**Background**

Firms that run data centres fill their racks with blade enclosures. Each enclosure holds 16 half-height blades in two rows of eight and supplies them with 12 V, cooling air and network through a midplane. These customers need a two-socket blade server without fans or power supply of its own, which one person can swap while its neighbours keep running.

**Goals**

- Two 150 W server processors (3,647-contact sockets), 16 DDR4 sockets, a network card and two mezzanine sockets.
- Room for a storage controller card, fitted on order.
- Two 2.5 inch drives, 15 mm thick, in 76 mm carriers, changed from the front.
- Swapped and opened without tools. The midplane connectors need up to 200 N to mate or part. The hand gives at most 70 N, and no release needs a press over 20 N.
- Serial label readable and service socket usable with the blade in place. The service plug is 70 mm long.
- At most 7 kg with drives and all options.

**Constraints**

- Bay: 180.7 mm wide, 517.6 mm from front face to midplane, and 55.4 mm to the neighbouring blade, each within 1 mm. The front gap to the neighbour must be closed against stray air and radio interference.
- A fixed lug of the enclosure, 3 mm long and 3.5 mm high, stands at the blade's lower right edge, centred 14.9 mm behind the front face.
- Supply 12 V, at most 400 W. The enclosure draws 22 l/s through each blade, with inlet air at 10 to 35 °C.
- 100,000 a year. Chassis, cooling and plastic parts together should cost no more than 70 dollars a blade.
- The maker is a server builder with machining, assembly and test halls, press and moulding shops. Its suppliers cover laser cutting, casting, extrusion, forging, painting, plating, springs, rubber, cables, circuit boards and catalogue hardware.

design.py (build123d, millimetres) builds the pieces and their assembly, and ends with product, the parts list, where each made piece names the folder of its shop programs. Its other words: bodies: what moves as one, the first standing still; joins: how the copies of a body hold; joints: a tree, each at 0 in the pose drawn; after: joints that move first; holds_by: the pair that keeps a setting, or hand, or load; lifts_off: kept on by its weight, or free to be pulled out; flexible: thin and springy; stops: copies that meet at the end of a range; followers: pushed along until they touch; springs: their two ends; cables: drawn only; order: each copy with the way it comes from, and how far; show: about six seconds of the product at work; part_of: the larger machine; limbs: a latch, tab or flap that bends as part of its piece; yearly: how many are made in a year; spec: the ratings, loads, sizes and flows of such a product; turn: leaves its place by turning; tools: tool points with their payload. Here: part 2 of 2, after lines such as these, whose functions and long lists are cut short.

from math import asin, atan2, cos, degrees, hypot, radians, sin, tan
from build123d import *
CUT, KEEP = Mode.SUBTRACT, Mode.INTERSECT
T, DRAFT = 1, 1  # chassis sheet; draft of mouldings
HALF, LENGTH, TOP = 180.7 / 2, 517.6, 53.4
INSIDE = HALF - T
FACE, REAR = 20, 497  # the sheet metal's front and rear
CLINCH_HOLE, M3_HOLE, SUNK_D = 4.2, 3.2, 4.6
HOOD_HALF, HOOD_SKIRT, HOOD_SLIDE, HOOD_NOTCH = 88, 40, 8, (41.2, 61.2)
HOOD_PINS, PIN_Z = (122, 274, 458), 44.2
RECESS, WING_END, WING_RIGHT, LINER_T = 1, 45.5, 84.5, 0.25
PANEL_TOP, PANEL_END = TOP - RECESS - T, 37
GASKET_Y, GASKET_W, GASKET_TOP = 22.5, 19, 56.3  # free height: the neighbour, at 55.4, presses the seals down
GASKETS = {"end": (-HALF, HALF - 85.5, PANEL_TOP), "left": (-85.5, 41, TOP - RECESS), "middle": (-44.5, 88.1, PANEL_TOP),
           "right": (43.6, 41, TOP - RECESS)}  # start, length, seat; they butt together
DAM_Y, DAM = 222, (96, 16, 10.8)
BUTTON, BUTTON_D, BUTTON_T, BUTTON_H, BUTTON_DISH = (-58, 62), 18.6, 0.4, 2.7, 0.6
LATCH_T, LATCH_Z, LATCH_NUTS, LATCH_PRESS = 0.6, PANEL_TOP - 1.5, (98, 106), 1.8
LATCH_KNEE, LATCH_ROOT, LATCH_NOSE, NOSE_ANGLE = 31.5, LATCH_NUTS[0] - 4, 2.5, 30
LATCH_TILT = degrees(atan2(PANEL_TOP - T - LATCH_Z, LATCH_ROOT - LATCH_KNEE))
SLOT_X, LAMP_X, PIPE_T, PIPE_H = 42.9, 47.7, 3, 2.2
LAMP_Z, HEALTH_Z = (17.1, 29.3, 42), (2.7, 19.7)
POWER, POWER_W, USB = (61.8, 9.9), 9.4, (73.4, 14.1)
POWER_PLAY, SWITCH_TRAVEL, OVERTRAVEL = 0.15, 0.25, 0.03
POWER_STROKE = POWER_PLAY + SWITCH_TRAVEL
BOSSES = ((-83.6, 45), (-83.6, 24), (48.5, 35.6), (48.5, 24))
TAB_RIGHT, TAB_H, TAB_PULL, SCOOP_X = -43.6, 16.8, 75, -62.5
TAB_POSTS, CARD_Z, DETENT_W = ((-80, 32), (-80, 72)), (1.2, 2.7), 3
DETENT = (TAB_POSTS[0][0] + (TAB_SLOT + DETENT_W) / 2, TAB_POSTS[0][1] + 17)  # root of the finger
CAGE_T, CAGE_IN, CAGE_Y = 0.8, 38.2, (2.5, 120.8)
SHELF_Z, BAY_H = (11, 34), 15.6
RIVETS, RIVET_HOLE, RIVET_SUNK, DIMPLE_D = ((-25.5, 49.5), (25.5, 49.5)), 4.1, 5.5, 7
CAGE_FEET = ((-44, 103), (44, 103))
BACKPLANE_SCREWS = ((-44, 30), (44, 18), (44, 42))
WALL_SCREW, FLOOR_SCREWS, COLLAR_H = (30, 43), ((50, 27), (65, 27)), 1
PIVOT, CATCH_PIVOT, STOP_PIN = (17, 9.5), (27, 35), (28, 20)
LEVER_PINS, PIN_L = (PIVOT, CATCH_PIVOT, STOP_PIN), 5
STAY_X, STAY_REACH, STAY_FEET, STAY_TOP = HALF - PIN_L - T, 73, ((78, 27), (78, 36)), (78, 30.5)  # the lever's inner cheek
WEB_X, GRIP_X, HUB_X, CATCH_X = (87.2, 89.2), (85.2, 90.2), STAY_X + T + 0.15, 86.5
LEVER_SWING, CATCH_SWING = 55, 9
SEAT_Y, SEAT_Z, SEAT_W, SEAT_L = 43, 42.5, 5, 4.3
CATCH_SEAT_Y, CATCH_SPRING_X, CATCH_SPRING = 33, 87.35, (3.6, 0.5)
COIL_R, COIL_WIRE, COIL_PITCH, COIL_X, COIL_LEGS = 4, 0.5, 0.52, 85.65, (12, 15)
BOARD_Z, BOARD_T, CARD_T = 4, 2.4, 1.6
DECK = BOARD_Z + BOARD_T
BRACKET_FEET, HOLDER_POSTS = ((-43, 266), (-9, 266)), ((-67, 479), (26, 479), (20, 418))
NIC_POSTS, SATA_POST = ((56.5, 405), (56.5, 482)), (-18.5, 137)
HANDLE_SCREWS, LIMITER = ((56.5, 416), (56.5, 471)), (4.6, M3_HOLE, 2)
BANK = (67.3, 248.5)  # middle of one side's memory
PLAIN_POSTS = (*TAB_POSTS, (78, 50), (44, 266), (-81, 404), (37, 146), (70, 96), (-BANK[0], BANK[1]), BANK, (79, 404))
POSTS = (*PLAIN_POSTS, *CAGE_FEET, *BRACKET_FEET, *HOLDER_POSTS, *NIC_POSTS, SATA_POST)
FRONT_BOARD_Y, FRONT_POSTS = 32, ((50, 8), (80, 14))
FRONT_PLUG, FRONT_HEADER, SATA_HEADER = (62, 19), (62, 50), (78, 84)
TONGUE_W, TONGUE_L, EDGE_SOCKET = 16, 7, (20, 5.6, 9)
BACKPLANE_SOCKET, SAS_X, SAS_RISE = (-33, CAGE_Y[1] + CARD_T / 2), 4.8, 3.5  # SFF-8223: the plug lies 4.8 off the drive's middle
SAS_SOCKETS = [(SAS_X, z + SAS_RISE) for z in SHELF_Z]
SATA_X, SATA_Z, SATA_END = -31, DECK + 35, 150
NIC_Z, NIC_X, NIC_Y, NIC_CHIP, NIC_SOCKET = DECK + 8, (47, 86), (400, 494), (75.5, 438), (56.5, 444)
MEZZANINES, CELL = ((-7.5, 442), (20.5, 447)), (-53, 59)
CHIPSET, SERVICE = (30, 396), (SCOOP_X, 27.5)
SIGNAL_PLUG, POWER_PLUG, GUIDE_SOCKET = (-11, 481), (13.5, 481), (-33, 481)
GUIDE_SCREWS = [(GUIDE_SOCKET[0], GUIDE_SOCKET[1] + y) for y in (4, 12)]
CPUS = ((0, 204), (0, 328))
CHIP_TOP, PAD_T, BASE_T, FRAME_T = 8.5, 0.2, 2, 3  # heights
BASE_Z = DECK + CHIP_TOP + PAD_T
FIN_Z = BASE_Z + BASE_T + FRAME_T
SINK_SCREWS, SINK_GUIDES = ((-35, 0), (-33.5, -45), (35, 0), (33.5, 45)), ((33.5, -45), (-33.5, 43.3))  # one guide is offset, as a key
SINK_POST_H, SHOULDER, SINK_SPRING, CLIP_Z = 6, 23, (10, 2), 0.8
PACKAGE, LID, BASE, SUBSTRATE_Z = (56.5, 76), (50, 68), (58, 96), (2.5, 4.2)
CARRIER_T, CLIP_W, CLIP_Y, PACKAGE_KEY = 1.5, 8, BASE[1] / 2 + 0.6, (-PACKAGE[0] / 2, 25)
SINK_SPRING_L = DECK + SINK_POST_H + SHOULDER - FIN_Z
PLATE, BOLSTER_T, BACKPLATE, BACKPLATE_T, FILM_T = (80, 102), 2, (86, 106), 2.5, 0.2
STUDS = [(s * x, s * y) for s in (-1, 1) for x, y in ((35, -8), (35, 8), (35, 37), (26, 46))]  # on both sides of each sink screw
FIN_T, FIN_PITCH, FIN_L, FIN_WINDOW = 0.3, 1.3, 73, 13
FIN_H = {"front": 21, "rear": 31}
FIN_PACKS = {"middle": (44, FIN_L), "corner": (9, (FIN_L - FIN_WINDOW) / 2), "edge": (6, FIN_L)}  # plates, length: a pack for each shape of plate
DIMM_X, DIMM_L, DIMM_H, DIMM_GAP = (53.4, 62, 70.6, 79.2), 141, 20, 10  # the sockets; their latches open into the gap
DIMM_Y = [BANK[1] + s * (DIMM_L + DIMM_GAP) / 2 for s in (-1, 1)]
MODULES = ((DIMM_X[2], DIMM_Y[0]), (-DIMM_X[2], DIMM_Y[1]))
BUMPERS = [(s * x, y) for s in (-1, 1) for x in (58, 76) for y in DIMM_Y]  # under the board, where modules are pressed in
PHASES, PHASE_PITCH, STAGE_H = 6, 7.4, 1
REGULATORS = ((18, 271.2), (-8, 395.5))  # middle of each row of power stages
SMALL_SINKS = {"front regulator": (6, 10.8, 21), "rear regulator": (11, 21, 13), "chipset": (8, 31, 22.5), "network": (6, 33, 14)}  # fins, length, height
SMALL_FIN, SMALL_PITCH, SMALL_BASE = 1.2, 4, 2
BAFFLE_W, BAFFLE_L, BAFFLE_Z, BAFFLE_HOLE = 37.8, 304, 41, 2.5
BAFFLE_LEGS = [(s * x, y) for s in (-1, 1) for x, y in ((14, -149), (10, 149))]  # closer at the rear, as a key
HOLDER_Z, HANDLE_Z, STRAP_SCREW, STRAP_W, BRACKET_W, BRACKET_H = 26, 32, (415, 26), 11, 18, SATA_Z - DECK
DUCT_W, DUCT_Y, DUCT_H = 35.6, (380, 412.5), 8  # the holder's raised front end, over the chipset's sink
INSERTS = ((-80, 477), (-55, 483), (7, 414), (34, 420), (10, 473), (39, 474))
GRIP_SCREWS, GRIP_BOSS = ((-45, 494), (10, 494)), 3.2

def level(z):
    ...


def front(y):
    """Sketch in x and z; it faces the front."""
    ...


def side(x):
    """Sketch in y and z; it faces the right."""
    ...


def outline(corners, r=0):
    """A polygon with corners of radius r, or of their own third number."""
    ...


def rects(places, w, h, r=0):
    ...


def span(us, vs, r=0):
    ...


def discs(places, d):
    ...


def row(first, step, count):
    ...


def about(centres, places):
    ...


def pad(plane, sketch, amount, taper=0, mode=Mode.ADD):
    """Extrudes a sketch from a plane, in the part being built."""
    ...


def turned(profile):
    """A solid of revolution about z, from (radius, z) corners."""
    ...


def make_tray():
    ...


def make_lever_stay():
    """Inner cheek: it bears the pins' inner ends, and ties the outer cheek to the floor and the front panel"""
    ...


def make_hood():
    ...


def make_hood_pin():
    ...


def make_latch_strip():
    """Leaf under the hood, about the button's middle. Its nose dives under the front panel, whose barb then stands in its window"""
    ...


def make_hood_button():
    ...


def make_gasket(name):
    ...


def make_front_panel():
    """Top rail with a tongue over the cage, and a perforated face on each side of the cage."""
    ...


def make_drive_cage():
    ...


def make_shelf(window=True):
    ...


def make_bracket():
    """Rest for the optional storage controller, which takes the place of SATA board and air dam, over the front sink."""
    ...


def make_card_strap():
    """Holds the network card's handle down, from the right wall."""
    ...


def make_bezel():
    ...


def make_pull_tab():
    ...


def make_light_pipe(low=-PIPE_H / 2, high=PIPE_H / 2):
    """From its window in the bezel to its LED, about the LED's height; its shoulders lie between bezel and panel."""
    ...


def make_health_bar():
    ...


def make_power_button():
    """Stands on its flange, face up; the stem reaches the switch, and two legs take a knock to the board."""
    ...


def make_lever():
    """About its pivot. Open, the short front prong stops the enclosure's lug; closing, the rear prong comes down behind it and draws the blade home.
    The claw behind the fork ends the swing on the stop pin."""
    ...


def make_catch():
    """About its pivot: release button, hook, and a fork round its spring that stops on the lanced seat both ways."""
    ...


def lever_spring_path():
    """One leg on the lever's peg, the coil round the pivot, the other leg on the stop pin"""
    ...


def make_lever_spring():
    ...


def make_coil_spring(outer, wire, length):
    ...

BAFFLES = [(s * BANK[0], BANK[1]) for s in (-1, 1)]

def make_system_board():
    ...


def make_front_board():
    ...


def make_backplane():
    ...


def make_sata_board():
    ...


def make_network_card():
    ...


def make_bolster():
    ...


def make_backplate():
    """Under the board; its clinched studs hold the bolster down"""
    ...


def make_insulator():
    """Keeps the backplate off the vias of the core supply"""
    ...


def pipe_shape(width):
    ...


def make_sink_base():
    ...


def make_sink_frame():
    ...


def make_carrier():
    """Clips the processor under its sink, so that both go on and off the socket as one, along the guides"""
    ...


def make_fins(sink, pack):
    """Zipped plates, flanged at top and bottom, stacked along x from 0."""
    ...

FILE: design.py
def fin_places(cpu, pack):
    middle, corner, edge = (count * FIN_PITCH for count, _ in FIN_PACKS.values())
    y = (FIN_L + FIN_WINDOW) / 4
    places = {"middle": [(-middle / 2, 0)], "corner": [(x, s * y) for x in (middle / 2, -middle / 2 - corner) for s in (-1, 1)],
              "edge": [(middle / 2 + corner, 0), (-middle / 2 - corner - edge, 0)]}
    return on(FIN_Z, about([cpu], places[pack]))

def small_sink_section(name):
    count, _, height = SMALL_SINKS[name]
    half = ((count - 1) * SMALL_PITCH + SMALL_FIN) / 2
    comb = [p for x in (half - k * SMALL_PITCH for k in range(count))
            for p in ((x, SMALL_BASE), (x, height), (x - SMALL_FIN, height), (x - SMALL_FIN, SMALL_BASE))]
    return [(-half, 0), (half, 0), *comb[1:-1]]


def make_small_sink(name):
    """Plain extruded fins, without cross cuts"""
    with BuildPart() as sink:
        pad(front(SMALL_SINKS[name][1] / 2), outline(small_sink_section(name)), SMALL_SINKS[name][1])
    return sink.part


def make_baffle():
    """Clear duct over a side's memory, on pegs in the board. Its walls and fences keep the sinks' air out of the memory's lane."""
    leg, x = BAFFLE_Z - DECK, BAFFLE_W / 2 - 0.8
    with BuildPart() as baffle:
        pad(level(0), rects([(0, 0)], BAFFLE_W, BAFFLE_L, 2), 1.8)
        pad(level(0), rects([(0, y) for y in (-78, -46, 81, 115)], 6, 15, 2.9) + rects([(0, -13), (0, 135)], 27, 18, 1), 1.8, mode=CUT)  # sight holes
        pad(level(1.8), rects([(0, DAM_Y - BANK[1]), (0, CPUS[1][1] - 16 - BANK[1])], BAFFLE_W, 1.8), TOP - T - BAFFLE_Z - 2.2, DRAFT / 2)
        pad(level(0), rects([(0, 0)], 2 * x, 1.8) + rects([(-x, 0), (x, 0)], 1.6, 28), DIMM_H + 0.6 - leg, DRAFT / 2)  # over the sockets' latches
        pad(level(0), rects([(i * x, j * 65) for i in (-1, 1) for j in (-1, 1)], 1.6, 104), 6.1 - leg, DRAFT / 2)
        pad(level(0), discs(BAFFLE_LEGS, 3.6), -leg, DRAFT / 2)
        pad(level(-leg), discs(BAFFLE_LEGS, BAFFLE_HOLE - 0.2), -BOARD_T)
    return baffle.part


def make_air_dam():
    """Foam under the hood that fills the room over the low front sink, so that the air goes through its fins; it slides 0.5 clear of them"""
    return make_block(*DAM)


def make_hood_liner():
    """Insulating film over the rear sink"""
    with BuildPart() as film:
        pad(level(0), rects([(0, 0)], 100, 85, 3), -LINER_T)
    return film.part


# ---------------------------------------------------------------- card holders

def well_rooms(places, depth):
    with BuildPart() as rooms:
        pad(level(0), discs(places, 6.8), LIMITER[2] - depth, DRAFT)
        pad(level(0), discs(places, LIMITER[0] - 0.08), -depth)
    return rooms.part


def wells(places, depth):
    """Hollow posts that hang from a plate's top (z = 0), each with a floor for a screw and the sleeve that takes its clamp."""
    pad(level(0), discs(places, 9.8), -depth, DRAFT)
    add(well_rooms(places, depth), mode=CUT)


def duct_room():
    with BuildPart() as room:
        pad(level(-2), span((CHIPSET[0] - DUCT_W / 2 + 2, CHIPSET[0] + DUCT_W / 2 - 2), (DUCT_Y[0] - 1, DUCT_Y[1] + 0.2)), DUCT_H, DRAFT)
    return room.part


def make_mezzanine_holder():
    left, right = CHIPSET[0] - DUCT_W / 2, CHIPSET[0] + DUCT_W / 2
    plan = [(-85, 470), (-46, 470), (-44, 467), (2, 467), (2, 409), (left, 404), (left, DUCT_Y[0], 0), (right, DUCT_Y[0], 0), (right, 400), (right + 2, 403),
            (right + 2, 420), (45, 426), (45, 489), (20, 489), (20, 499), (1, 499),
            (1, 515, 5), (-28, 515, 5), (-28, 499), (-60, 499), (-60, 489), (-85, 489)]
    with BuildPart() as holder:
        pad(level(0), outline(plan, 1.5) - rects([MEZZANINES[1]], 18, 38, 1.5), -2)
        pad(level(0), span((left, right), DUCT_Y), DUCT_H, DRAFT)  # leads the processors' air through the chipset's fins
        add(duct_room(), mode=CUT)
        pad(level(-2), span((-58, 18), (485.5, 487)) + span((41.5, 43), (414, 468)) + span((4, 5.5), (420, 466)), -3)  # ribs
        wells(HOLDER_POSTS, HOLDER_Z - DECK)
        pad(level(0), discs(INSERTS, 8), 3, DRAFT)
        pad(level(3), discs(INSERTS, 4), -5, mode=CUT)
        pad(level(-2), discs(GRIP_SCREWS, 6.2), -4.2, DRAFT)
        pad(level(0), discs(GRIP_SCREWS, 2.3), -9, mode=CUT)
    return holder.part


def make_holder_grip():
    with BuildPart() as grip:
        pad(level(0), outline([(-86, 490), (20, 490), (20, 502), (-44, 503), (-50, 499), (-72, 496), (-80, 503), (-86, 503)], 2), 2)
        pad(level(2), span((-36, 2), (500, 501.8)), 7, DRAFT)
        pad(level(2), discs(GRIP_SCREWS, 6.5), GRIP_BOSS - 2, DRAFT)
        pad(level(0), discs(GRIP_SCREWS, M3_HOLE), GRIP_BOSS, mode=CUT)
    return grip.part


def make_card_handle():
    """Screwed to the card from below, so that it lifts the card."""
    depth = HANDLE_Z - NIC_Z - CARD_T
    with BuildPart() as handle:
        pad(level(0), outline([(50, 400), (63, 400), (63, 484, 30), (58, 507, 5), (31, 507), (33, 492), (50, 490, 4)], 2), -2)
        pad(level(-2), span((55.9, 57.1), [y for _, y in HANDLE_SCREWS]), -3)
        pad(level(-2), discs(HANDLE_SCREWS, 5.9), 2 - depth, DRAFT / 2)
        pad(level(-depth), discs(HANDLE_SCREWS, 2.35), depth - 2, DRAFT / 2, CUT)
        wells(NIC_POSTS, depth)
    return handle.part


# ---------------------------------------------------------------- bought parts

def make_screw(d, length, head, height):
    """Cross-recessed pan or button head on z = 0, the shank downward."""
    with BuildPart() as screw:
        add(turned([(0, -length), (d / 2 - 0.35, -length), (d / 2, 0.35 - length), (d / 2, 0), (head / 2, 0), (head / 2, height, 0.6 * height), (0, height)]))
        pad(level(height), rects([(0, 0)], 2.8, 0.7) + rects([(0, 0)], 0.7, 2.8), -height / 2, mode=CUT)
    return screw.part


def make_flat_screw():
    sunk = (SUNK_D - 3) / 2
    with BuildPart() as screw:
        add(turned([(0, -4), (1.5, -4), (1.5, -sunk), (SUNK_D / 2, 0), (0, 0)]))
        pad(level(0), rects([(0, 0)], 2.4, 0.6) + rects([(0, 0)], 0.6, 2.4), -1, mode=CUT)
    return screw.part


def make_sleeve(outer, bore, length):
    return turned([(bore / 2, 0), (outer / 2, 0), (outer / 2, length), (bore / 2, length)])


def make_clinch_nut():
    return turned([(1.5, -0.9), (2.1, -0.9), (2.1, 0), (3.15, 0), (3.15, 1.5), (1.5, 1.5)])


def make_nut():
    with BuildPart() as nut:
        with BuildSketch():
            RegularPolygon(5.5 / 2, 6, major_radius=False)
            Circle(1.5, mode=CUT)
        extrude(amount=2.4)
    return nut.part


def make_hollow_rivet():
    grip = T + CAGE_T
    return turned([(1.4, -0.4), (1.9, 0), (RIVET_SUNK / 2, 0), (2, 2 - RIVET_SUNK / 2), (2, -grip), (2.8, -grip), (2.8, -grip - 0.5), (1.4, -grip - 0.5)])


def make_hexagon_standoff(length):
    with BuildPart() as standoff:
        with BuildSketch():
            RegularPolygon(5.5 / 2, 6, major_radius=False)
        extrude(amount=length)
        pad(level(0), discs([(0, 0)], 3), -6)
        pad(level(length), discs([(0, 0)], 3), -6, mode=CUT)
    return standoff.part


def make_sink_screw():
    with BuildPart() as screw:
        add(turned([(0, -5), (1.5, -5), (1.5, 0), (2.5, 0), (2.5, CLIP_Z), (2, CLIP_Z), (2, CLIP_Z + 0.75), (2.5, CLIP_Z + 0.75), (2.5, SHOULDER),
                    (5, SHOULDER), (5, SHOULDER + 3, 0.5), (0, SHOULDER + 3)]))
        with BuildSketch(level(SHOULDER + 3)):
            RegularPolygon(2.8, 6)
        extrude(amount=-2.2, mode=CUT)
    return screw.part


def make_e_clip():
    with BuildPart() as clip:
        pad(level(0), discs([(0, 0)], 9) - discs([(0, 0)], 4) - outline([(0, -1.6), (6, -1.9), (6, 1.9), (0, 1.6)]), 0.7)
    return clip.part


def make_block(w, l, h, pockets=None, depth=0):
    """A chip, pad or connector standing on z = 0, with pockets from above."""
    with BuildPart() as part:
        pad(level(0), rects([(0, 0)], w, l), h)
        if pockets:
            pad(level(h), pockets, -depth, mode=CUT)
    return part.part


def make_processor():
    with BuildPart() as chip:
        pad(level(SUBSTRATE_Z[0]), rects([(0, 0)], *PACKAGE) - discs([PACKAGE_KEY], 3.4), SUBSTRATE_Z[1] - SUBSTRATE_Z[0])
        pad(level(SUBSTRATE_Z[1]), rects([(0, 0)], *LID, 3), CHIP_TOP - SUBSTRATE_Z[1])
    return chip.part


def make_processor_socket():
    with BuildPart() as socket:
        pocket = rects([(0, 0)], PACKAGE[0] + 0.2, PACKAGE[1] + 0.2) - discs([PACKAGE_KEY], 3)
        add(make_block(60.5, 80, SUBSTRATE_Z[1], pocket, SUBSTRATE_Z[1] - SUBSTRATE_Z[0]))
        pad(level(0.8), rects([(0, s * (PACKAGE[1] / 2 + 1)) for s in (-1, 1)], CLIP_W + 1.2, 3.6), 5, mode=CUT)  # for the carrier's clips
        pad(level(0), rects([(0, 0)], 19, 25), 3, mode=CUT)  # room for the capacitors
    return socket.part

def make_cell_holder():
    """Upright holder; its cradle grips a CR2032 (20 x 3.2)."""
    with BuildPart() as holder:
        add(make_block(6, 23, 12))
        pad(side(-1.58), discs([(0, 12)], 20), 3.16, mode=CUT)
    return holder.part


def make_heat_pipe():
    with BuildPart() as pipe:
        pad(level(0), pipe_shape(8), FRAME_T)
    return pipe.part


def make_dimm_socket():
    with BuildPart() as socket:
        pad(level(0), rects([(0, 0)], 6.4, DIMM_L - 4), 5.5)
        for s in (-1, 1):  # end towers with their latches
            pad(side(-3.2), outline([(s * y, z) for y, z in ((63.5, 5.5), (68.5, 5.5), (68.5, 14), (DIMM_L / 2, 17), (DIMM_L / 2, DIMM_H), (66.8, DIMM_H), (63.5, 14))]), 6.4)
        pad(level(2.4), rects([(0, 0)], 1.37, 133.45) - rects([(0, 5.6)], 2, 1.4), 20, mode=CUT)
    return socket.part


def make_dimm():
    with BuildPart() as module:
        pad(side(-0.7), span((-133.35 / 2, 133.35 / 2), (0, 31.25)) - rects([(5.6, 0)], 1.5, 2 * 3.85), 1.4)
        pad(side(-1.8), rects(row((-54, 21), (13.5, 0), 9), 9, 11), 3.6)
    return module.part


def make_rear_plug(w, length, h, holes):
    """A midplane connector, from its front end rearward."""
    with BuildPart() as plug:
        pad(level(0), span((-w / 2, w / 2), (0, length)), h)
        pad(front(length), holes, 9, mode=CUT)
    return plug.part


def make_guide_socket():
    with BuildPart() as socket:
        add(Pos(GUIDE_SOCKET) * make_rear_plug(9, LENGTH - GUIDE_SOCKET[1], 13, discs([(0, 7)], 5.2)))
        pad(level(0), discs(GUIDE_SCREWS, 3), 6, mode=CUT)
    return socket.part


def make_usb_socket():
    """USB type A, upright on its board: mouth 12.5 x 5.1."""
    return make_block(5.8, 13.2, 13.7, rects([(0, 0)], 5.12, 12.5) - rects([(-1.3, 0)], 1.84, 11.1), 9)


def make_switch_body():
    with BuildPart() as body:
        add(make_block(6, 6, 3.5, discs([(0, 0)], 3.7), 1.3))
        pad(level(0), rects([(0, -2.25), (0, 2.25)], 9, 0.7), 0.3)
    return body.part

def make_switch_button():
    return turned([(0, 2.7), (1.75, 2.7), (1.75, 5, 0.15), (0, 5)])


def on(z, places):
    return [Location((x, y, z)) for x, y in places]


def facing(at, way):
    """A place at which the piece's z points that way."""
    return Plane(at, z_dir=way).location


def upright(y, place=(0, 0)):
    return front(y).location * Pos(place)


UP, DOWN, LEFT, RIGHT, FORE, AFT = (0, 0, 1), (0, 0, -1), (-1, 0, 0), (1, 0, 0), (0, -1, 0), (0, 1, 0)
STAGES = about(REGULATORS, row((-PHASE_PITCH * (PHASES - 1) / 2, 0), (PHASE_PITCH, 0), PHASES))
WHITE_DIMMS = [(s * x, y) for y in DIMM_Y for s in (-1, 1) for x in DIMM_X[1:]]
BLACK_DIMMS = [(s * DIMM_X[0], y) for y in DIMM_Y for s in (-1, 1)]
COIL_PLACE = Plane((COIL_X, *PIVOT), x_dir=FORE, z_dir=RIGHT).location
COIL_TIPS = [list((COIL_PLACE * lever_spring_path()) @ end) for end in (0, 1)]
STEEL, BLACK, BLUE = "galvanised steel DX51D", "#2b2b2d plastic", "#3f62b8 plastic"


def made(folder, material, finish, **more):
    return {"folder": folder, "material": material, "finish": finish, **more}


def bought(name, material, finish, grams, **more):
    return {"bought": name, "material": material, "finish": finish, "grams": grams, **more}


def m3(start, end, male=True):
    return {"male": male, "d": 3, "pitch": 0.5, "from": start, "to": end}


def copies(name, count, first=1):
    return [f"{name}-{k}" for k in range(first, first + count)]


def put(names, way=UP, travel=60):
    return {"put": [names] if isinstance(names, str) else names, "from": way, "travel": travel}


def joined(names, to, how):
    return [[name, to, how] for name in names]


def studs(k):
    return copies("Stud", len(STUDS), (k - 1) * len(STUDS) + 1)


def packs(sink):
    return [*copies(f"{sink} middle fins", 1), *copies(f"{sink} corner fins", 4), *copies(f"{sink} edge fins", 2)]


def sink_set(name, k):
    return copies(name, len(SINK_SCREWS), (k - 1) * len(SINK_SCREWS) + 1)


SINKS, FRONT_SCREW = list(enumerate(("Front", "Rear"), 1)), len((*GUIDE_SCREWS, *PLAIN_POSTS, *BRACKET_FEET, *CAGE_FEET)) + 1
SOLDERED = [*copies("Processor socket", 2), *copies("Memory socket", 12), *copies("Black memory socket", 4), *copies("Power stage", 2 * PHASES), "Chipset-1",
            *copies("Mezzanine socket", 2), "Card connector-1", "Edge socket-1", "Service connector-1", "Signal connector-1", "Power connector-1", "Cell holder-1"]
HOOD = ["Hood-1", *copies("Hood pin", 6), *copies("Clinch nut", 2), "Latch strip-1", "Hood button-1", *copies("Latch screw", 2), *copies("Side gasket", 2), "Hood liner-1", "Air dam-1"]

product = {
    "name": "Half-height two-socket blade server",
    "yearly": 100000,
    "part_of": "blade enclosure",
    "pieces": {
        "Tray": made("tray", STEEL, "zinc steel"),
        "Lever stay": made("lever_stay", STEEL, "zinc steel", threads=[*[m3([*p, 2 * T + COLLAR_H], [*p, T], False) for p in STAY_FEET],
                                                                      m3([*STAY_TOP, PANEL_TOP - 2 * T - COLLAR_H], [*STAY_TOP, PANEL_TOP - T], False)]),
        "Hood": made("hood", STEEL, "zinc steel"),
        "Hood pin": made("hood_pin", "cold-heading steel C10C", "zinc steel", set=True),
        "Latch strip": made("latch_strip", "stainless spring steel 301", "stainless steel", flexible=True),
        "Hood button": made("hood_button", "stainless steel 304", "stainless steel"),
        "Hood liner": made("hood_liner", "PC V0", "black plastic"),
        "Air dam": made("air_dam", "foam", "black foam"),
        "Side gasket": bought("conductive fabric-over-foam seal 19 x 3.9, 41 long, with conductive adhesive", "foam", "grey fabric", 0.6),
        "Middle gasket": bought("conductive fabric-over-foam seal 19 x 4.9, 88.1 long, with conductive adhesive", "foam", "grey fabric", 1.5),
        "End gasket": bought("conductive fabric-over-foam seal 19 x 4.9, 4.85 long, with conductive adhesive", "foam", "grey fabric", 0.1),
        "Front panel": made("front_panel", STEEL, "zinc steel", threads=[m3([T - INSIDE + COLLAR_H, *WALL_SCREW], [-INSIDE, *WALL_SCREW], False),
                                                                        *[m3([*p, 2 * T + COLLAR_H], [*p, T], False) for p in FLOOR_SCREWS]]),
        "Drive cage": made("drive_cage", STEEL, "zinc steel"),
        "Bay floor": made("bay_floor", STEEL, "zinc steel"),
        "Bay shelf": made("bay_shelf", STEEL, "zinc steel"),
        "Controller bracket": made("controller_bracket", STEEL, "zinc steel"),
        "Card strap": made("card_strap", STEEL, "zinc steel"),
        "Bezel": made("bezel", "PC-ABS V0", "#3a3938 plastic"),
        "Pull tab": made("pull_tab", "PC-ABS V0", "#3a3938 plastic"),
        "Light pipe": made("light_pipe", "PC", "clear"),
        "Health bar": made("health_bar", "PC", "clear"),
        "Power button": made("power_button", "PC", "clear"),
        "Release lever": made("release_lever", "zinc", "nickel"),
        "Release catch": made("release_catch", "acetal (POM)", "#c9c9cc plastic"),
        "Lever spring": made("lever_spring", "stainless spring steel 301", "stainless steel"),
        "Catch spring": made("catch_spring", "spring steel", "steel"),
        "System board": made("system_board", "FR4", "green plastic"),  # the boards' small parts are on their layouts only, and the data buses are not laid
        "Front board": made("front_board", "FR4", "green plastic"),
        "Drive backplane": made("drive_backplane", "FR4", "green plastic"),
        "SATA board": made("sata_board", "FR4", "green plastic"),
        "Network card": made("network_card", "FR4", "green plastic"),
        "Bolster plate": made("bolster_plate", "structural steel S355", "zinc steel"),
        "Backplate": made("backplate", "structural steel S355", "zinc steel"),
        "Insulator": made("insulator", "PC V0", "black plastic"),
        "Sink base": made("sink_base", "copper", "nickel"),
        "Sink frame": made("sink_frame", "aluminium 6061-T6", "nickel"),
        **{f"{sink} {pack} fins": made(f"{sink.lower()}_{pack}_fins", "aluminium 1050-H14", "nickel") for _, sink in SINKS for pack in FIN_PACKS},
        "Processor carrier": made("processor_carrier", "PC V0", BLACK),
        "Sink spring": made("sink_spring", "spring steel", "steel"),
        **{f"{name.capitalize()} sink": made(f"{name.replace(' ', '_')}_sink", "aluminium 6063-T6", "aluminium" if "rear" in name else "black anodised aluminium")
           for name in SMALL_SINKS},
        "Memory baffle": made("memory_baffle", "PC V0", "clear"),
        "Mezzanine holder": made("mezzanine_holder", "PC-ABS V0", BLACK),
        "Holder grip": made("holder_grip", "PC-ABS V0", BLUE),
        "Card handle": made("card_handle", "PC-ABS V0", BLACK),
        "Standoff": {"bought": "STANDOFF M3x4"},
        "Pivot": {"bought": f"STANDOFF M3x{PIN_L}"},
        "Stop pin": {"bought": f"STANDOFF M3x{PIN_L}"},
        "Bumper": {"bought": "FOOT 10x3"},
        "Front standoff": {"bought": "STANDOFF M3x12"},
        "Sink standoff": {"bought": f"STANDOFF M3x{SINK_POST_H}"},
        "Sink clip": {"bought": "DIN6799 4", "flexible": True},
        "Sink guide": {"bought": "STANDOFF M3x16"},
        "Stud": {"bought": "STUD M3x10"},
        "Nut": {"bought": "ISO4032 M3"},
        "Clinch nut": {"bought": "CLINCH M3"},
        "Insert": {"bought": "INSERT M3x4"},
        "Screw": {"bought": "ISO7045 M3x6"},
        "Long screw": {"bought": "ISO7045 M3x8"},
        "Short screw": {"bought": "ISO7045 M3x4"},
        "Latch screw": {"bought": "ISO7380 M3x3"},
        "Tapping screw": {"bought": "TAPPING 2.9x9.5"},
        "Flat screw": bought("flat undercut-head chassis screw M3 x 4", "steel", "zinc steel", 0.25, threads=[m3([0, 0, -0.85], [0, 0, -4])]),
        "Limiter": bought("knurled compression limiter 4.6 x 3.2 x 2", "brass", "brass", 0.15),
        "Hollow rivet": bought("countersunk tubular rivet 4 x 3", "steel", "zinc steel", 0.2, set=True),
        **{name: bought(f"male-female hexagon standoff M3 x {h:g} + 6", "brass", "brass", 0.2 * h, threads=[m3([0, 0, 0], [0, 0, -6]), m3([0, 0, h], [0, 0, h - 6], False)])
           for name, h in (("Card spacer", NIC_Z - DECK), ("Tall spacer", SATA_Z - DECK))},
        "Sink screw": bought("heat sink shoulder screw 5 x 23, M3, T30, grooved for a clip", "steel", "blackened steel", 5.2, threads=[m3([0, 0, 0], [0, 0, -5])]),
        "Processor": bought("server processor 150 W, LGA3647", "copper", "nickel", 110),
        "Processor socket": bought("processor socket LGA3647", "LCP", BLACK, 35),
        "Thermal pad": bought("phase-change thermal pad 50 x 68 x 0.2, 8 W/mK", "silicone", "grey rubber", 2),
        "Heat pipe": bought("heat pipe 6 x 155, flattened to 8 x 3", "copper", "copper", 14),
        "Memory socket": bought("DDR4 DIMM socket, 288 contacts, with latches", "PA6", "#e4dfc0 plastic", 9),
        "Black memory socket": bought("DDR4 DIMM socket, 288 contacts, with latches, black", "PA6", BLACK, 9),
        "Memory module": bought("DDR4 RDIMM 16 GB, 1.2 V, 4 W", "FR4", "#1f4d33 plastic", 18),
        "Power stage": bought("regulator power stage 6 x 6, 60 A, 1.8 W", "epoxy", BLACK, 0.2),
        "Chipset": bought("platform controller chip, BGA 23 x 23, 10 W", "epoxy", BLACK, 4),
        "Network chip": bought("dual 10 Gb/s network controller, BGA 17 x 17, 6 W", "epoxy", BLACK, 2),
        "Mezzanine socket": bought("mezzanine socket, PCIe x16, 15 x 35", "LCP", "#6b6b70 plastic", 9),
        "Card connector": bought("board-to-board connector pair, 8 mm stack", "LCP", BLACK, 4),
        "Edge socket": bought("card-edge socket, 28 contacts at 1.0", "LCP", BLACK, 1.5),
        "Drive socket": bought("SAS backplane receptacle, SFF-8482", "LCP", BLACK, 2.5),
        "Service connector": bought("service connector, 36 contacts, shielded", "steel", "nickel", 5),
        "Signal connector": bought("midplane signal connector, 100 contacts, two of them short for presence", "LCP", "#6b6b70 plastic", 14),
        "Power connector": bought("midplane power connector, 2 blades, 12 V 60 A", "LCP", "#55555a plastic", 9),
        "Guide socket": bought("midplane guide socket for a 5 mm pin", "zinc", "#77777c paint", 14, threads=[m3([*p, 0], [*p, 5], False) for p in GUIDE_SCREWS]),
        "Cell holder": bought("upright coin cell holder, 20 mm", "PA6", BLACK, 1.5),
        "Clock cell": bought("lithium coin cell CR2032, 3 V", "steel", "nickel", 3),
        "USB socket": bought("USB type A socket, vertical", "steel", "nickel", 2, inside="black plastic"),
        "Switch body": bought("tactile switch 6 x 6 x 5, surface mount, 1.6 N", "pa6", "black plastic", 0.25),
        "Switch button": bought("tactile switch 6 x 6 x 5, surface mount, 1.6 N", "pom", "grey plastic", 0.03),
    },
    "bodies": {"frame": ["Tray-1"], "hood": HOOD, "lever": ["Release lever-1"], "catch": ["Release catch-1"], "tab": ["Pull tab-1"],
               "power": ["Power button-1"], "plunger": ["Switch button-1"]},
    "joins": [
        *joined([*copies("Standoff", len(POSTS)), *copies("Pivot", 2), "Stop pin-1"], "Tray-1", "press"), *joined(copies("Bumper", len(BUMPERS)), "Tray-1", "glue"),
        *joined(copies("Hood pin", 6), "Hood-1", "stake"), *joined(copies("Clinch nut", 2), "Hood-1", "press"),
        *joined([*copies("Side gasket", 2), "Hood liner-1", "Air dam-1"], "Hood-1", "glue"), ["Hood button-1", "Latch strip-1", "weld"],
        *joined(["Middle gasket-1", "End gasket-1"], "Front panel-1", "glue"), *joined(copies("Front standoff", 2), "Front panel-1", "press"),
        *joined(["Bay floor-1", "Bay shelf-1"], "Drive cage-1", "weld"),  # laser lap welds along their flanges
        *joined(copies("Hollow rivet", 2), "Drive cage-1", "stake"),
        *joined(SOLDERED, "System board-1", "solder"),
        *joined(["USB socket-1", "Switch body-1"], "Front board-1", "solder"),
        *joined([*copies("Drive socket", 2), "Edge socket-2"], "Drive backplane-1", "solder"), ["Network chip-1", "Network card-1", "solder"],
        *[[f"Memory module-{k}", f"Memory socket-{WHITE_DIMMS.index(p) + 1}", "press"] for k, p in enumerate(MODULES, 1)],
        *[[f"Power stage-{k + 1}", f"Front regulator sink-{k // 3 + 1}", "glue"] for k in range(PHASES)],
        *joined(copies("Power stage", PHASES, PHASES + 1), "Rear regulator sink-1", "glue"),
        ["Chipset sink-1", "Chipset-1", "glue"], ["Network sink-1", "Network chip-1", "glue"],
        ["Clock cell-1", "Cell holder-1", "press"],
        *joined(copies("Insert", len(INSERTS)), "Mezzanine holder-1", "press"),
        *joined(copies("Limiter", 2), "Card handle-1", "press"), *joined(copies("Limiter", 3, 3), "Mezzanine holder-1", "press"),
        *[join for k, sink in SINKS for join in (
            [f"Processor carrier-{k}", f"Processor-{k}", "snap"], [f"Processor carrier-{k}", f"Sink frame-{k}", "snap"],
            *[[clip, screw, "snap"] for clip, screw in zip(sink_set("Sink clip", k), sink_set("Sink screw", k))],
            *joined([*sink_set("Sink standoff", k), *copies("Sink guide", 2, 2 * k - 1)], f"Bolster plate-{k}", "press"),
            *joined(studs(k), f"Backplate-{k}", "press"), [f"Insulator-{k}", f"Backplate-{k}", "glue"],
            *joined([f"Sink base-{k}", f"Heat pipe-{k}", *packs(sink)], f"Sink frame-{k}", "solder"),
            [f"Thermal pad-{k}", f"Sink base-{k}", "glue"])],  # the pad sticks by its own tack
    ],
    "joints": [
        {"name": "catch", "type": "hinge", "on": "frame", "moves": "catch", "at": [WEB_X[0], *CATCH_PIVOT], "axis": LEFT, "range": [0, CATCH_SWING]},
        {"name": "lever", "type": "hinge", "on": "frame", "moves": "lever", "at": [WEB_X[0], *PIVOT], "axis": RIGHT, "range": [0, LEVER_SWING],
         "after": {"catch": CATCH_SWING}, "holds_by": ["Release catch-1", "Release lever-1"]},
        {"name": "hood", "type": "slide", "on": "frame", "moves": "hood", "at": [0, HOOD_PINS[1], PIN_Z], "axis": AFT, "range": [0, HOOD_SLIDE],
         "after": {"hood latch": LATCH_PRESS}, "lifts_off": True, "holds_by": ["Latch strip-1", "Front panel-1"]},  # it lifts off at the rear end only
        {"name": "tab", "type": "slide", "on": "frame", "moves": "tab", "at": [*TAB_POSTS[0], CARD_Z[1]], "axis": FORE, "range": [0, TAB_PULL],
         "holds_by": ["Pull tab-1", "Standoff-1"]},
        {"name": "power", "type": "slide", "on": "frame", "moves": "power", "at": [POWER[0], FACE, POWER[1]], "axis": AFT, "range": [0, POWER_STROKE]},
        {"name": "plunger", "type": "slide", "on": "frame", "moves": "plunger", "at": [POWER[0], FRONT_BOARD_Y - 5, POWER[1]], "axis": AFT, "range": [0, SWITCH_TRAVEL]},
    ],
    "limbs": [
        {"name": "hood latch", "of": "Latch strip-1", "box": [[-13, -35, -2], [13, LATCH_ROOT - BUTTON[1], 3]],
         "at": [BUTTON[0], LATCH_ROOT, LATCH_Z - LATCH_T / 2], "axis": RIGHT, "range": [0, LATCH_PRESS], "with": ["Hood button-1"]},
        {"name": "detent", "of": "Pull tab-1", "box": [[TAB_POSTS[0][0] + 1, TAB_POSTS[0][1], 0], [DETENT[0] + DETENT_W / 2 + 0.5, DETENT[1], 4]],
         "at": [*DETENT, CARD_Z[1]], "axis": UP, "range": [0, 3.1]},
    ],
    "stops": [
        {"joint": "catch", "at": 0, "between": ["Release catch-1", "Tray-1"]}, {"joint": "catch", "at": CATCH_SWING, "between": ["Release catch-1", "Tray-1"]},
        {"joint": "lever", "at": 0, "between": ["Release lever-1", "Stop pin-1"]}, {"joint": "lever", "at": LEVER_SWING, "between": ["Release lever-1", "Stop pin-1"]},
        {"joint": "hood", "at": 0, "between": ["Hood pin-1", "Tray-1"]}, {"joint": "hood", "at": HOOD_SLIDE, "between": ["Hood pin-1", "Tray-1"]},
        {"joint": "tab", "at": 0, "between": ["Pull tab-1", "Standoff-1"]}, {"joint": "tab", "at": TAB_PULL, "between": ["Pull tab-1", "Standoff-2"]},
        {"joint": "power", "at": 0, "between": ["Power button-1", "Bezel-1"]}, {"joint": "power", "at": POWER_STROKE, "between": ["Power button-1", "Switch button-1"]},
    ],
    "followers": [{"joint": "plunger", "between": ["Switch button-1", "Power button-1"], "toward": -1},
                  {"joint": "detent", "between": ["detent", "Standoff-1"], "toward": -1}],
    "springs": [
        *[{"copy": f"Sink spring-{k}", "from": ["frame", [*p, FIN_Z]], "to": ["frame", [*p, FIN_Z + SINK_SPRING_L]]} for k, p in enumerate(about(CPUS, SINK_SCREWS), 1)],
        {"copy": "Lever spring-1", "from": ["lever", COIL_TIPS[0]], "to": ["frame", COIL_TIPS[1]]},
        {"copy": "Catch spring-1", "from": ["catch", [CATCH_SPRING_X, CATCH_SEAT_Y, SEAT_Z]], "to": ["frame", [CATCH_SPRING_X, SEAT_Y, SEAT_Z]]},
    ],
    "cables": [  # SATA cable and front lead, without their plugs
        {"d": 7, "finish": "black fabric", "through": [["frame", [SATA_X - 3, SATA_END - 0.5, SATA_Z + 5], AFT], ["frame", [0, 203, 46.5], RIGHT], ["frame", [74, 150, 47], FORE],
                                                      ["frame", [SATA_HEADER[0], 108, 47], FORE], ["frame", [*SATA_HEADER, DECK + 9], DOWN]]},
        {"d": 2.5, "finish": "grey plastic", "through": [["frame", [FRONT_PLUG[0], FRONT_BOARD_Y + CARD_T + 4, FRONT_PLUG[1]], AFT], ["frame", [*FRONT_HEADER, DECK + 4], DOWN]]},
    ],
    "order": [
        put("Tray-1"), put(copies("Standoff", len(POSTS)), DOWN, 10), put([*copies("Pivot", 2), "Stop pin-1"], RIGHT, 10),
        put("Release lever-1", LEFT, 20) | {"turn": {"at": [WEB_X[0], *PIVOT], "axis": RIGHT, "angle": LEVER_SWING - 5}},
        put("Release catch-1", LEFT, 20), put("Catch spring-1", LEFT, 20), put("Lever spring-1", LEFT, 20),
        put("Lever stay-1", LEFT, 20), put(copies("Flat screw", 3, 5), LEFT, 10), put(copies("Flat screw", 2, 8), DOWN, 10),
        put(copies("Bumper", len(BUMPERS))), put("Pull tab-1"),
        {"group": "board", "steps": [
            put("System board-1"), put(SOLDERED), put([*copies("Front regulator sink", 2), "Rear regulator sink-1", "Chipset sink-1"]),
            put("Guide socket-1"), put(copies("Screw", 2), DOWN),
            *[step for k, _ in SINKS for step in (
                {"group": f"back {k}", "steps": [put(f"Backplate-{k}"), put(studs(k), DOWN, 20), put(f"Insulator-{k}")]}, put(f"@back {k}", DOWN),
                {"group": f"bolster {k}", "steps": [put(f"Bolster plate-{k}"), put([*sink_set("Sink standoff", k), *copies("Sink guide", 2, 2 * k - 1)], DOWN, 20)]},
                put(f"@bolster {k}"))],
            put(copies("Nut", 2 * len(STUDS)))]},
        put("@board", UP, 70), put("Controller bracket-1"), put(copies("Screw", len(PLAIN_POSTS) + 2, 3)),
        put([*copies("Card spacer", 2), "Tall spacer-1"]), put([*copies("Memory module", 2), "Clock cell-1"]),
        *[step for k, sink in SINKS for step in (
            {"group": f"sink {k}", "steps": [put(f"Sink base-{k}"), put(f"Sink frame-{k}"), put(f"Heat pipe-{k}"), put(packs(sink)[0]), put(packs(sink)[1:5]),
                                             put(packs(sink)[5:]), put(sink_set("Sink spring", k)), put(sink_set("Sink screw", k)),
                                             put(sink_set("Sink clip", k)[:2], LEFT, 20), put(sink_set("Sink clip", k)[2:], RIGHT, 20), put(f"Thermal pad-{k}", DOWN, 10),
                                             put(f"Processor carrier-{k}", DOWN, 20), put(f"Processor-{k}", DOWN, 20)]},
            put(f"@sink {k}"))],
        {"group": "card", "steps": [put("Network card-1"), put("Network chip-1"), put("Network sink-1"), put("Card handle-1"), put(copies("Limiter", 2)),
                                    put(copies("Tapping screw", 2, 7), DOWN)]},
        put("@card"), put(copies("Long screw", 2)), put("Card strap-1"), put("Flat screw-4", RIGHT, 10),
        {"group": "holder", "steps": [put("Mezzanine holder-1"), put(copies("Insert", len(INSERTS)) + copies("Limiter", 3, 3)), put("Holder grip-1"),
                                      put(copies("Tapping screw", 2, 5))]},
        put("@holder"), put(copies("Long screw", 3, 3)),

        {"group": "front", "steps": [
            put("Drive cage-1"), put(["Bay floor-1", "Bay shelf-1"], FORE, 120),
            {"group": "panel", "steps": [put("Front panel-1"), put(copies("Front standoff", 2), FORE, 20)]}, put("@panel"), put(copies("Hollow rivet", 2)),
            put([*copies("Light pipe", 2), "Health bar-1", "Power button-1"], FORE, 40), put("Bezel-1", FORE, 30), put(copies("Tapping screw", 4), AFT, 70),
            {"group": "controls", "steps": [put("Front board-1"), put("USB socket-1", FORE), put(["Switch body-1", "Switch button-1"], FORE)]},
            put("@controls", AFT, 30), put(copies("Screw", 2, FRONT_SCREW), AFT, 15),
            {"group": "backplane", "steps": [put("Drive backplane-1"), put(copies("Drive socket", 2), FORE), put("Edge socket-2", AFT)]},
            put("@backplane", AFT, 30), put(copies("Short screw", 3), AFT, 15), put(["Middle gasket-1", "End gasket-1"])]},
        {"put": ["@front"], "path": [[0, 0, 15], [0, -14, 0], [0, 0, 55]]},
        put(copies("Flat screw", 2), DOWN, 10), put("Flat screw-3", LEFT, 10), put("Flat screw-10"), put(copies("Screw", 2, FRONT_SCREW - 2)),
        {"put": ["SATA board-1"], "path": [[0, 9, 0], [0, 0, 30]]}, put(f"Screw-{FRONT_SCREW + 2}"), put(copies("Memory baffle", 2)),
        {"group": "lid", "steps": [
            put("Hood-1"), put(copies("Hood pin", 3), LEFT, 10), put(copies("Hood pin", 3, 4), RIGHT, 10), put([*copies("Clinch nut", 2), "Hood liner-1", "Air dam-1"], DOWN, 20),
            {"group": "latch", "steps": [put("Latch strip-1"), put("Hood button-1")]}, put("@latch", DOWN, 20), put(copies("Latch screw", 2), DOWN, 20),
            put(copies("Side gasket", 2))]},
        {"put": ["@lid"], "path": [[0, HOOD_SLIDE, 0], [0, 0, 30]]},
    ],
    "show": [
        {"move": {"power": POWER_STROKE}, "seconds": 0.3}, {"light": True, "move": {"power": 0}, "seconds": 0.5},
        {"move": {"tab": TAB_PULL}, "seconds": 0.7}, {"move": {"tab": 0}, "seconds": 0.5},
        {"move": {"catch": CATCH_SWING}, "seconds": 0.4}, {"move": {"lever": LEVER_SWING}, "seconds": 1}, {"move": {"catch": 0}, "seconds": 0.2},
        {"move": {"hood latch": LATCH_PRESS}, "seconds": 0.3}, {"move": {"hood": HOOD_SLIDE}, "seconds": 0.7}, {"move": {"hood": 0}, "seconds": 0.5},
        {"move": {"hood latch": 0, "catch": CATCH_SWING}, "seconds": 0.2}, {"move": {"lever": 0}, "seconds": 0.7}, {"move": {"catch": 0}, "seconds": 0.2},
    ],
    "spec": {
        "size": [2 * HALF, LENGTH, GASKET_TOP], "volts": 12, "watts": 400,
        "work": [{"drive": "power", "by": "finger", "out": "plunger", "travel": SWITCH_TRAVEL}], "loads": [{"joint": "lever", "newtons": 70}],
        "mates": [["Drive cage-1", "drive 2.5 bay"], ["Memory module-1", "DIMM"]],
        "swap": {"pull": FORE, "grip": "Release lever-1", "release": "catch", "tools": False},
        "air": {"in": FORE, "watts": 400, "rise": 15, "m_s": 3},
    },
}

if __name__ == "__main__":
    standoff, screw, long_screw, short_screw = make_sleeve(CLINCH_HOLE, 3, 4), make_screw(3, 6, 5.6, 2.4), make_screw(3, 8, 5.6, 2.4), make_screw(3, 4, 5.6, 2.4)
    tapping, flat_screw, pin, dimm_socket = make_screw(2.9, 9.5, 5.5, 2.4), make_flat_screw(), make_hood_pin(), make_dimm_socket()
    fins = {(sink, pack): make_fins(sink, pack) for sink in FIN_H for pack in FIN_PACKS}
    edge_socket = make_block(*EDGE_SOCKET, rects([(0, 0)], TONGUE_W + 0.2, CARD_T), TONGUE_L)
    lever_pin, sink_screws, backplane_y = make_sleeve(CLINCH_HOLE, 3, PIN_L), about(CPUS, SINK_SCREWS), CAGE_Y[1] + CARD_T

    def each(places, piece):
        return [place * piece for place in places]

    assembly = Compound(children=[
        Location() * make_tray(),  # Tray-1
        *each(on(0, POSTS), standoff),  # Standoff
        *each([facing((*p, T), DOWN) for p in BUMPERS], turned([(0, -3), (4.2, -3), (5, 0), (0, 0)])),  # Bumper
        *each([facing((HALF, *p), LEFT) for p in (PIVOT, CATCH_PIVOT)], lever_pin),  # Pivot
        facing((HALF, *STOP_PIN), LEFT) * lever_pin,  # Stop pin-1
        Pos(0, *PIVOT) * make_lever(),  # Release lever-1
        Pos(0, *CATCH_PIVOT) * make_catch(),  # Release catch-1
        COIL_PLACE * make_lever_spring(),  # Lever spring-1
        facing((CATCH_SPRING_X, CATCH_SEAT_Y, SEAT_Z), AFT) * make_coil_spring(*CATCH_SPRING, SEAT_Y - CATCH_SEAT_Y),  # Catch spring-1
        Location() * make_lever_stay(),  # Lever stay-1
        Location() * make_hood(),  # Hood-1
        *each([facing((s * HOOD_HALF, y, PIN_Z), (s, 0, 0)) for s in (-1, 1) for y in HOOD_PINS], pin),  # Hood pin
        *each([facing((BUTTON[0], y, PANEL_TOP), DOWN) for y in LATCH_NUTS], make_clinch_nut()),  # Clinch nut
        Pos(*BUTTON, LATCH_Z) * make_latch_strip(),  # Latch strip-1
        Pos(BUTTON[0], LATCH_ROOT, LATCH_Z) * Rot(-LATCH_TILT, 0, 0) * Pos(0, BUTTON[1] - LATCH_ROOT) * make_hood_button(),  # Hood button-1
        *each([facing((BUTTON[0], y, LATCH_Z - LATCH_T), DOWN) for y in LATCH_NUTS], make_screw(3, 3, 5.7, 1.65)),  # Latch screw
        *each(on(TOP - RECESS, [(GASKETS[k][0], GASKET_Y) for k in ("left", "right")]), make_gasket("left")),  # Side gasket
        Pos(GASKETS["middle"][0], GASKET_Y, PANEL_TOP) * make_gasket("middle"),  # Middle gasket-1
        Pos(GASKETS["end"][0], GASKET_Y, PANEL_TOP) * make_gasket("end"),  # End gasket-1
        Pos(*CPUS[1], TOP - T) * make_hood_liner(),  # Hood liner-1
        Pos(0, DAM_Y, TOP - T - DAM[2]) * make_air_dam(),  # Air dam-1
        Location() * make_front_panel(),  # Front panel-1
        Location() * make_drive_cage(),  # Drive cage-1
        Pos(0, 0, SHELF_Z[0]) * make_shelf(window=False),  # Bay floor-1
        Pos(0, 0, SHELF_Z[1]) * make_shelf(),  # Bay shelf-1
        *each(on(TOP, RIVETS), make_hollow_rivet()),  # Hollow rivet
        Location() * make_bezel(),  # Bezel-1
        Location() * make_pull_tab(),  # Pull tab-1
        *each([Pos(LAMP_X, 0, z) for z in LAMP_Z[1:]], make_light_pipe()),  # Light pipe
        Pos(LAMP_X, 0, LAMP_Z[0]) * make_health_bar(),  # Health bar-1
        upright(FACE, POWER) * make_power_button(),  # Power button-1
        *each([facing((x, FACE, z), AFT) for x, z in FRONT_POSTS], make_sleeve(CLINCH_HOLE, 3, FRONT_BOARD_Y - FACE)),  # Front standoff
        upright(FRONT_BOARD_Y + CARD_T) * make_front_board(),  # Front board-1
        upright(FRONT_BOARD_Y, USB) * make_usb_socket(),  # USB socket-1
        upright(FRONT_BOARD_Y, POWER) * make_switch_body(),  # Switch body-1
        upright(FRONT_BOARD_Y, POWER) * make_switch_button(),  # Switch button-1
        upright(backplane_y) * make_backplane(),  # Drive backplane-1
        *each([upright(CAGE_Y[1], p) for p in SAS_SOCKETS], make_block(41, 5, 8.2, rects([(0, 0)], 33.6, 1.4), 5.5)),  # Drive socket
        *each([Pos(*BACKPLANE_SOCKET, DECK), Pos(SATA_X, backplane_y, SATA_Z + CARD_T / 2) * Rot(-90, 0, 0)], edge_socket),  # Edge socket
        Pos(0, 0, SATA_Z) * make_sata_board(),  # SATA board-1
        Pos(*SATA_POST, DECK) * make_hexagon_standoff(SATA_Z - DECK),  # Tall spacer-1
        Pos(0, 0, BOARD_Z) * make_system_board(),  # System board-1
        *each(on(BOARD_Z, CPUS), make_insulator()),  # Insulator
        *each(on(BOARD_Z - FILM_T, CPUS), make_backplate()),  # Backplate
        *each(on(BOARD_Z - FILM_T - BACKPLATE_T, about(CPUS, STUDS)), turned([(0, 0), (1.5, 0), (1.5, 9.65), (1.15, 10), (0, 10)])),  # Stud
        *each(on(DECK + BOLSTER_T, about(CPUS, STUDS)), make_nut()),  # Nut
        *each(on(DECK, CPUS), make_bolster()),  # Bolster plate
        *each(on(DECK, sink_screws), make_sleeve(CLINCH_HOLE, 3, SINK_POST_H)),  # Sink standoff
        *each(on(DECK, about(CPUS, SINK_GUIDES)), make_sleeve(CLINCH_HOLE, 3, 16)),  # Sink guide
        *each(on(DECK, CPUS), make_processor_socket()),  # Processor socket
        *each(on(DECK, CPUS), make_processor()),  # Processor
        *each(on(DECK + CHIP_TOP, CPUS), make_block(*LID, PAD_T)),  # Thermal pad
        *each(on(BASE_Z - CARRIER_T, CPUS), make_carrier()),  # Processor carrier
        *each(on(BASE_Z, CPUS), make_sink_base()),  # Sink base
        *each(on(BASE_Z + BASE_T, CPUS), make_sink_frame()),  # Sink frame
        *each(on(BASE_Z + BASE_T, CPUS), make_heat_pipe()),  # Heat pipe
        *each(fin_places(CPUS[0], "middle"), fins["front", "middle"]),  # Front middle fins
        *each(fin_places(CPUS[0], "corner"), fins["front", "corner"]),  # Front corner fins
        *each(fin_places(CPUS[0], "edge"), fins["front", "edge"]),  # Front edge fins
        *each(fin_places(CPUS[1], "middle"), fins["rear", "middle"]),  # Rear middle fins
        *each(fin_places(CPUS[1], "corner"), fins["rear", "corner"]),  # Rear corner fins
        *each(fin_places(CPUS[1], "edge"), fins["rear", "edge"]),  # Rear edge fins
        *each(on(FIN_Z, sink_screws), make_coil_spring(*SINK_SPRING, SINK_SPRING_L)),  # Sink spring
        *each(on(DECK + SINK_POST_H, sink_screws), make_sink_screw()),  # Sink screw
        *each([Location((x, y, DECK + SINK_POST_H + CLIP_Z), 180 * (x > 0)) for x, y in sink_screws], make_e_clip()),  # Sink clip
        *each(on(DECK, WHITE_DIMMS), dimm_socket),  # Memory socket
        *each(on(DECK, BLACK_DIMMS), dimm_socket),  # Black memory socket
        *each(on(DECK + 2.4, MODULES), make_dimm()),  # Memory module
        *each(on(BAFFLE_Z, BAFFLES), make_baffle()),  # Memory baffle
        *each(on(DECK, STAGES), make_block(6, 6, STAGE_H)),  # Power stage
        *each(on(DECK + STAGE_H, STAGES[1:PHASES:3]), make_small_sink("front regulator")),  # Front regulator sink
        Pos(*REGULATORS[1], DECK + STAGE_H) * Pos(0, 6) * make_small_sink("rear regulator"),  # Rear regulator sink-1
        Pos(*CELL, DECK) * make_cell_holder(),  # Cell holder-1
        facing((CELL[0] - 1.6, CELL[1], DECK + 12), RIGHT) * turned([(0, 0), (10, 0), (10, 3.2, 0.5), (0, 3.2)]),  # Clock cell-1
        Pos(*CHIPSET, DECK) * make_block(23, 23, 2),  # Chipset-1
        Pos(*CHIPSET, DECK + 2) * make_small_sink("chipset"),  # Chipset sink-1
        Pos(0, BRACKET_FEET[0][1], DECK) * make_bracket(),  # Controller bracket-1
        *each(on(DECK, MEZZANINES), make_block(15, 35, 18, rects(row((0, -15), (0, 2.5), 13), 12, 1.2), 3)),  # Mezzanine socket
        Pos(*SERVICE, DECK) * Rot(0, 0, 180) * Pos(0, -6) * make_rear_plug(24, 12, 6.4, rects([(0, 3.2)], 22.5, 5) - rects([(0, 3.2)], 18, 1.4)),  # Service connector-1
        Pos(*SIGNAL_PLUG, DECK) * make_rear_plug(30, 29, 14, rects(about(row((-11.25, 0), (2.5, 0), 10), row((0, 2.5), (0, 3), 4)), 1.4, 2)),  # Signal connector-1
        Pos(*POWER_PLUG, DECK) * make_rear_plug(11, 33, 13, rects([(-2.5, 6.5), (2.5, 6.5)], 1.8, 9)),  # Power connector-1
        Pos(0, 0, DECK) * make_guide_socket(),  # Guide socket-1
        Pos(*NIC_SOCKET, DECK) * make_block(8, 40, NIC_Z - DECK),  # Card connector-1
        *each(on(DECK, NIC_POSTS), make_hexagon_standoff(NIC_Z - DECK)),  # Card spacer
        Pos(0, 0, NIC_Z) * make_network_card(),  # Network card-1
        Pos(*NIC_CHIP, NIC_Z + CARD_T) * make_block(17, 17, 2),  # Network chip-1
        Pos(*NIC_CHIP, NIC_Z + CARD_T + 2) * make_small_sink("network"),  # Network sink-1
        Pos(0, 0, HANDLE_Z) * make_card_handle(),  # Card handle-1
        Pos(0, STRAP_SCREW[0]) * make_card_strap(),  # Card strap-1
        Pos(0, 0, HOLDER_Z) * make_mezzanine_holder(),  # Mezzanine holder-1
        Pos(0, 0, HOLDER_Z) * make_holder_grip(),  # Holder grip-1
        *each(on(HOLDER_Z + 3, INSERTS), make_sleeve(4, 3, -4)),  # Insert
        *each([facing((*p, BOARD_Z), DOWN) for p in GUIDE_SCREWS] + on(DECK, PLAIN_POSTS) + on(DECK + T, BRACKET_FEET) + on(DECK + CAGE_T, CAGE_FEET)
              + [facing((x, FRONT_BOARD_Y + CARD_T, z), AFT) for x, z in FRONT_POSTS] + on(SATA_Z + CARD_T, [SATA_POST]), screw),  # Screw
        *each(on(NIC_Z + CARD_T, NIC_POSTS) + on(DECK, HOLDER_POSTS), make_sleeve(*LIMITER)),  # Limiter
        *each(on(NIC_Z + CARD_T + LIMITER[2], NIC_POSTS) + on(DECK + LIMITER[2], HOLDER_POSTS), long_screw),  # Long screw
        *each([facing((x, backplane_y, z), AFT) for x, z in BACKPLANE_SCREWS], short_screw),  # Short screw
        *each([facing((x, FACE + T, z), AFT) for x, z in BOSSES] + on(HOLDER_Z + GRIP_BOSS, GRIP_SCREWS)
              + [facing((*p, NIC_Z), DOWN) for p in HANDLE_SCREWS], tapping),  # Tapping screw
        *each([*[facing((*p, 0), DOWN) for p in FLOOR_SCREWS], facing((-HALF, *WALL_SCREW), LEFT), facing((HALF, *STRAP_SCREW), RIGHT),
               *[facing((STAY_X, *p), LEFT) for p in LEVER_PINS], *[facing((*p, 0), DOWN) for p in STAY_FEET], Pos(*STAY_TOP, PANEL_TOP)], flat_screw),  # Flat screw
    ])
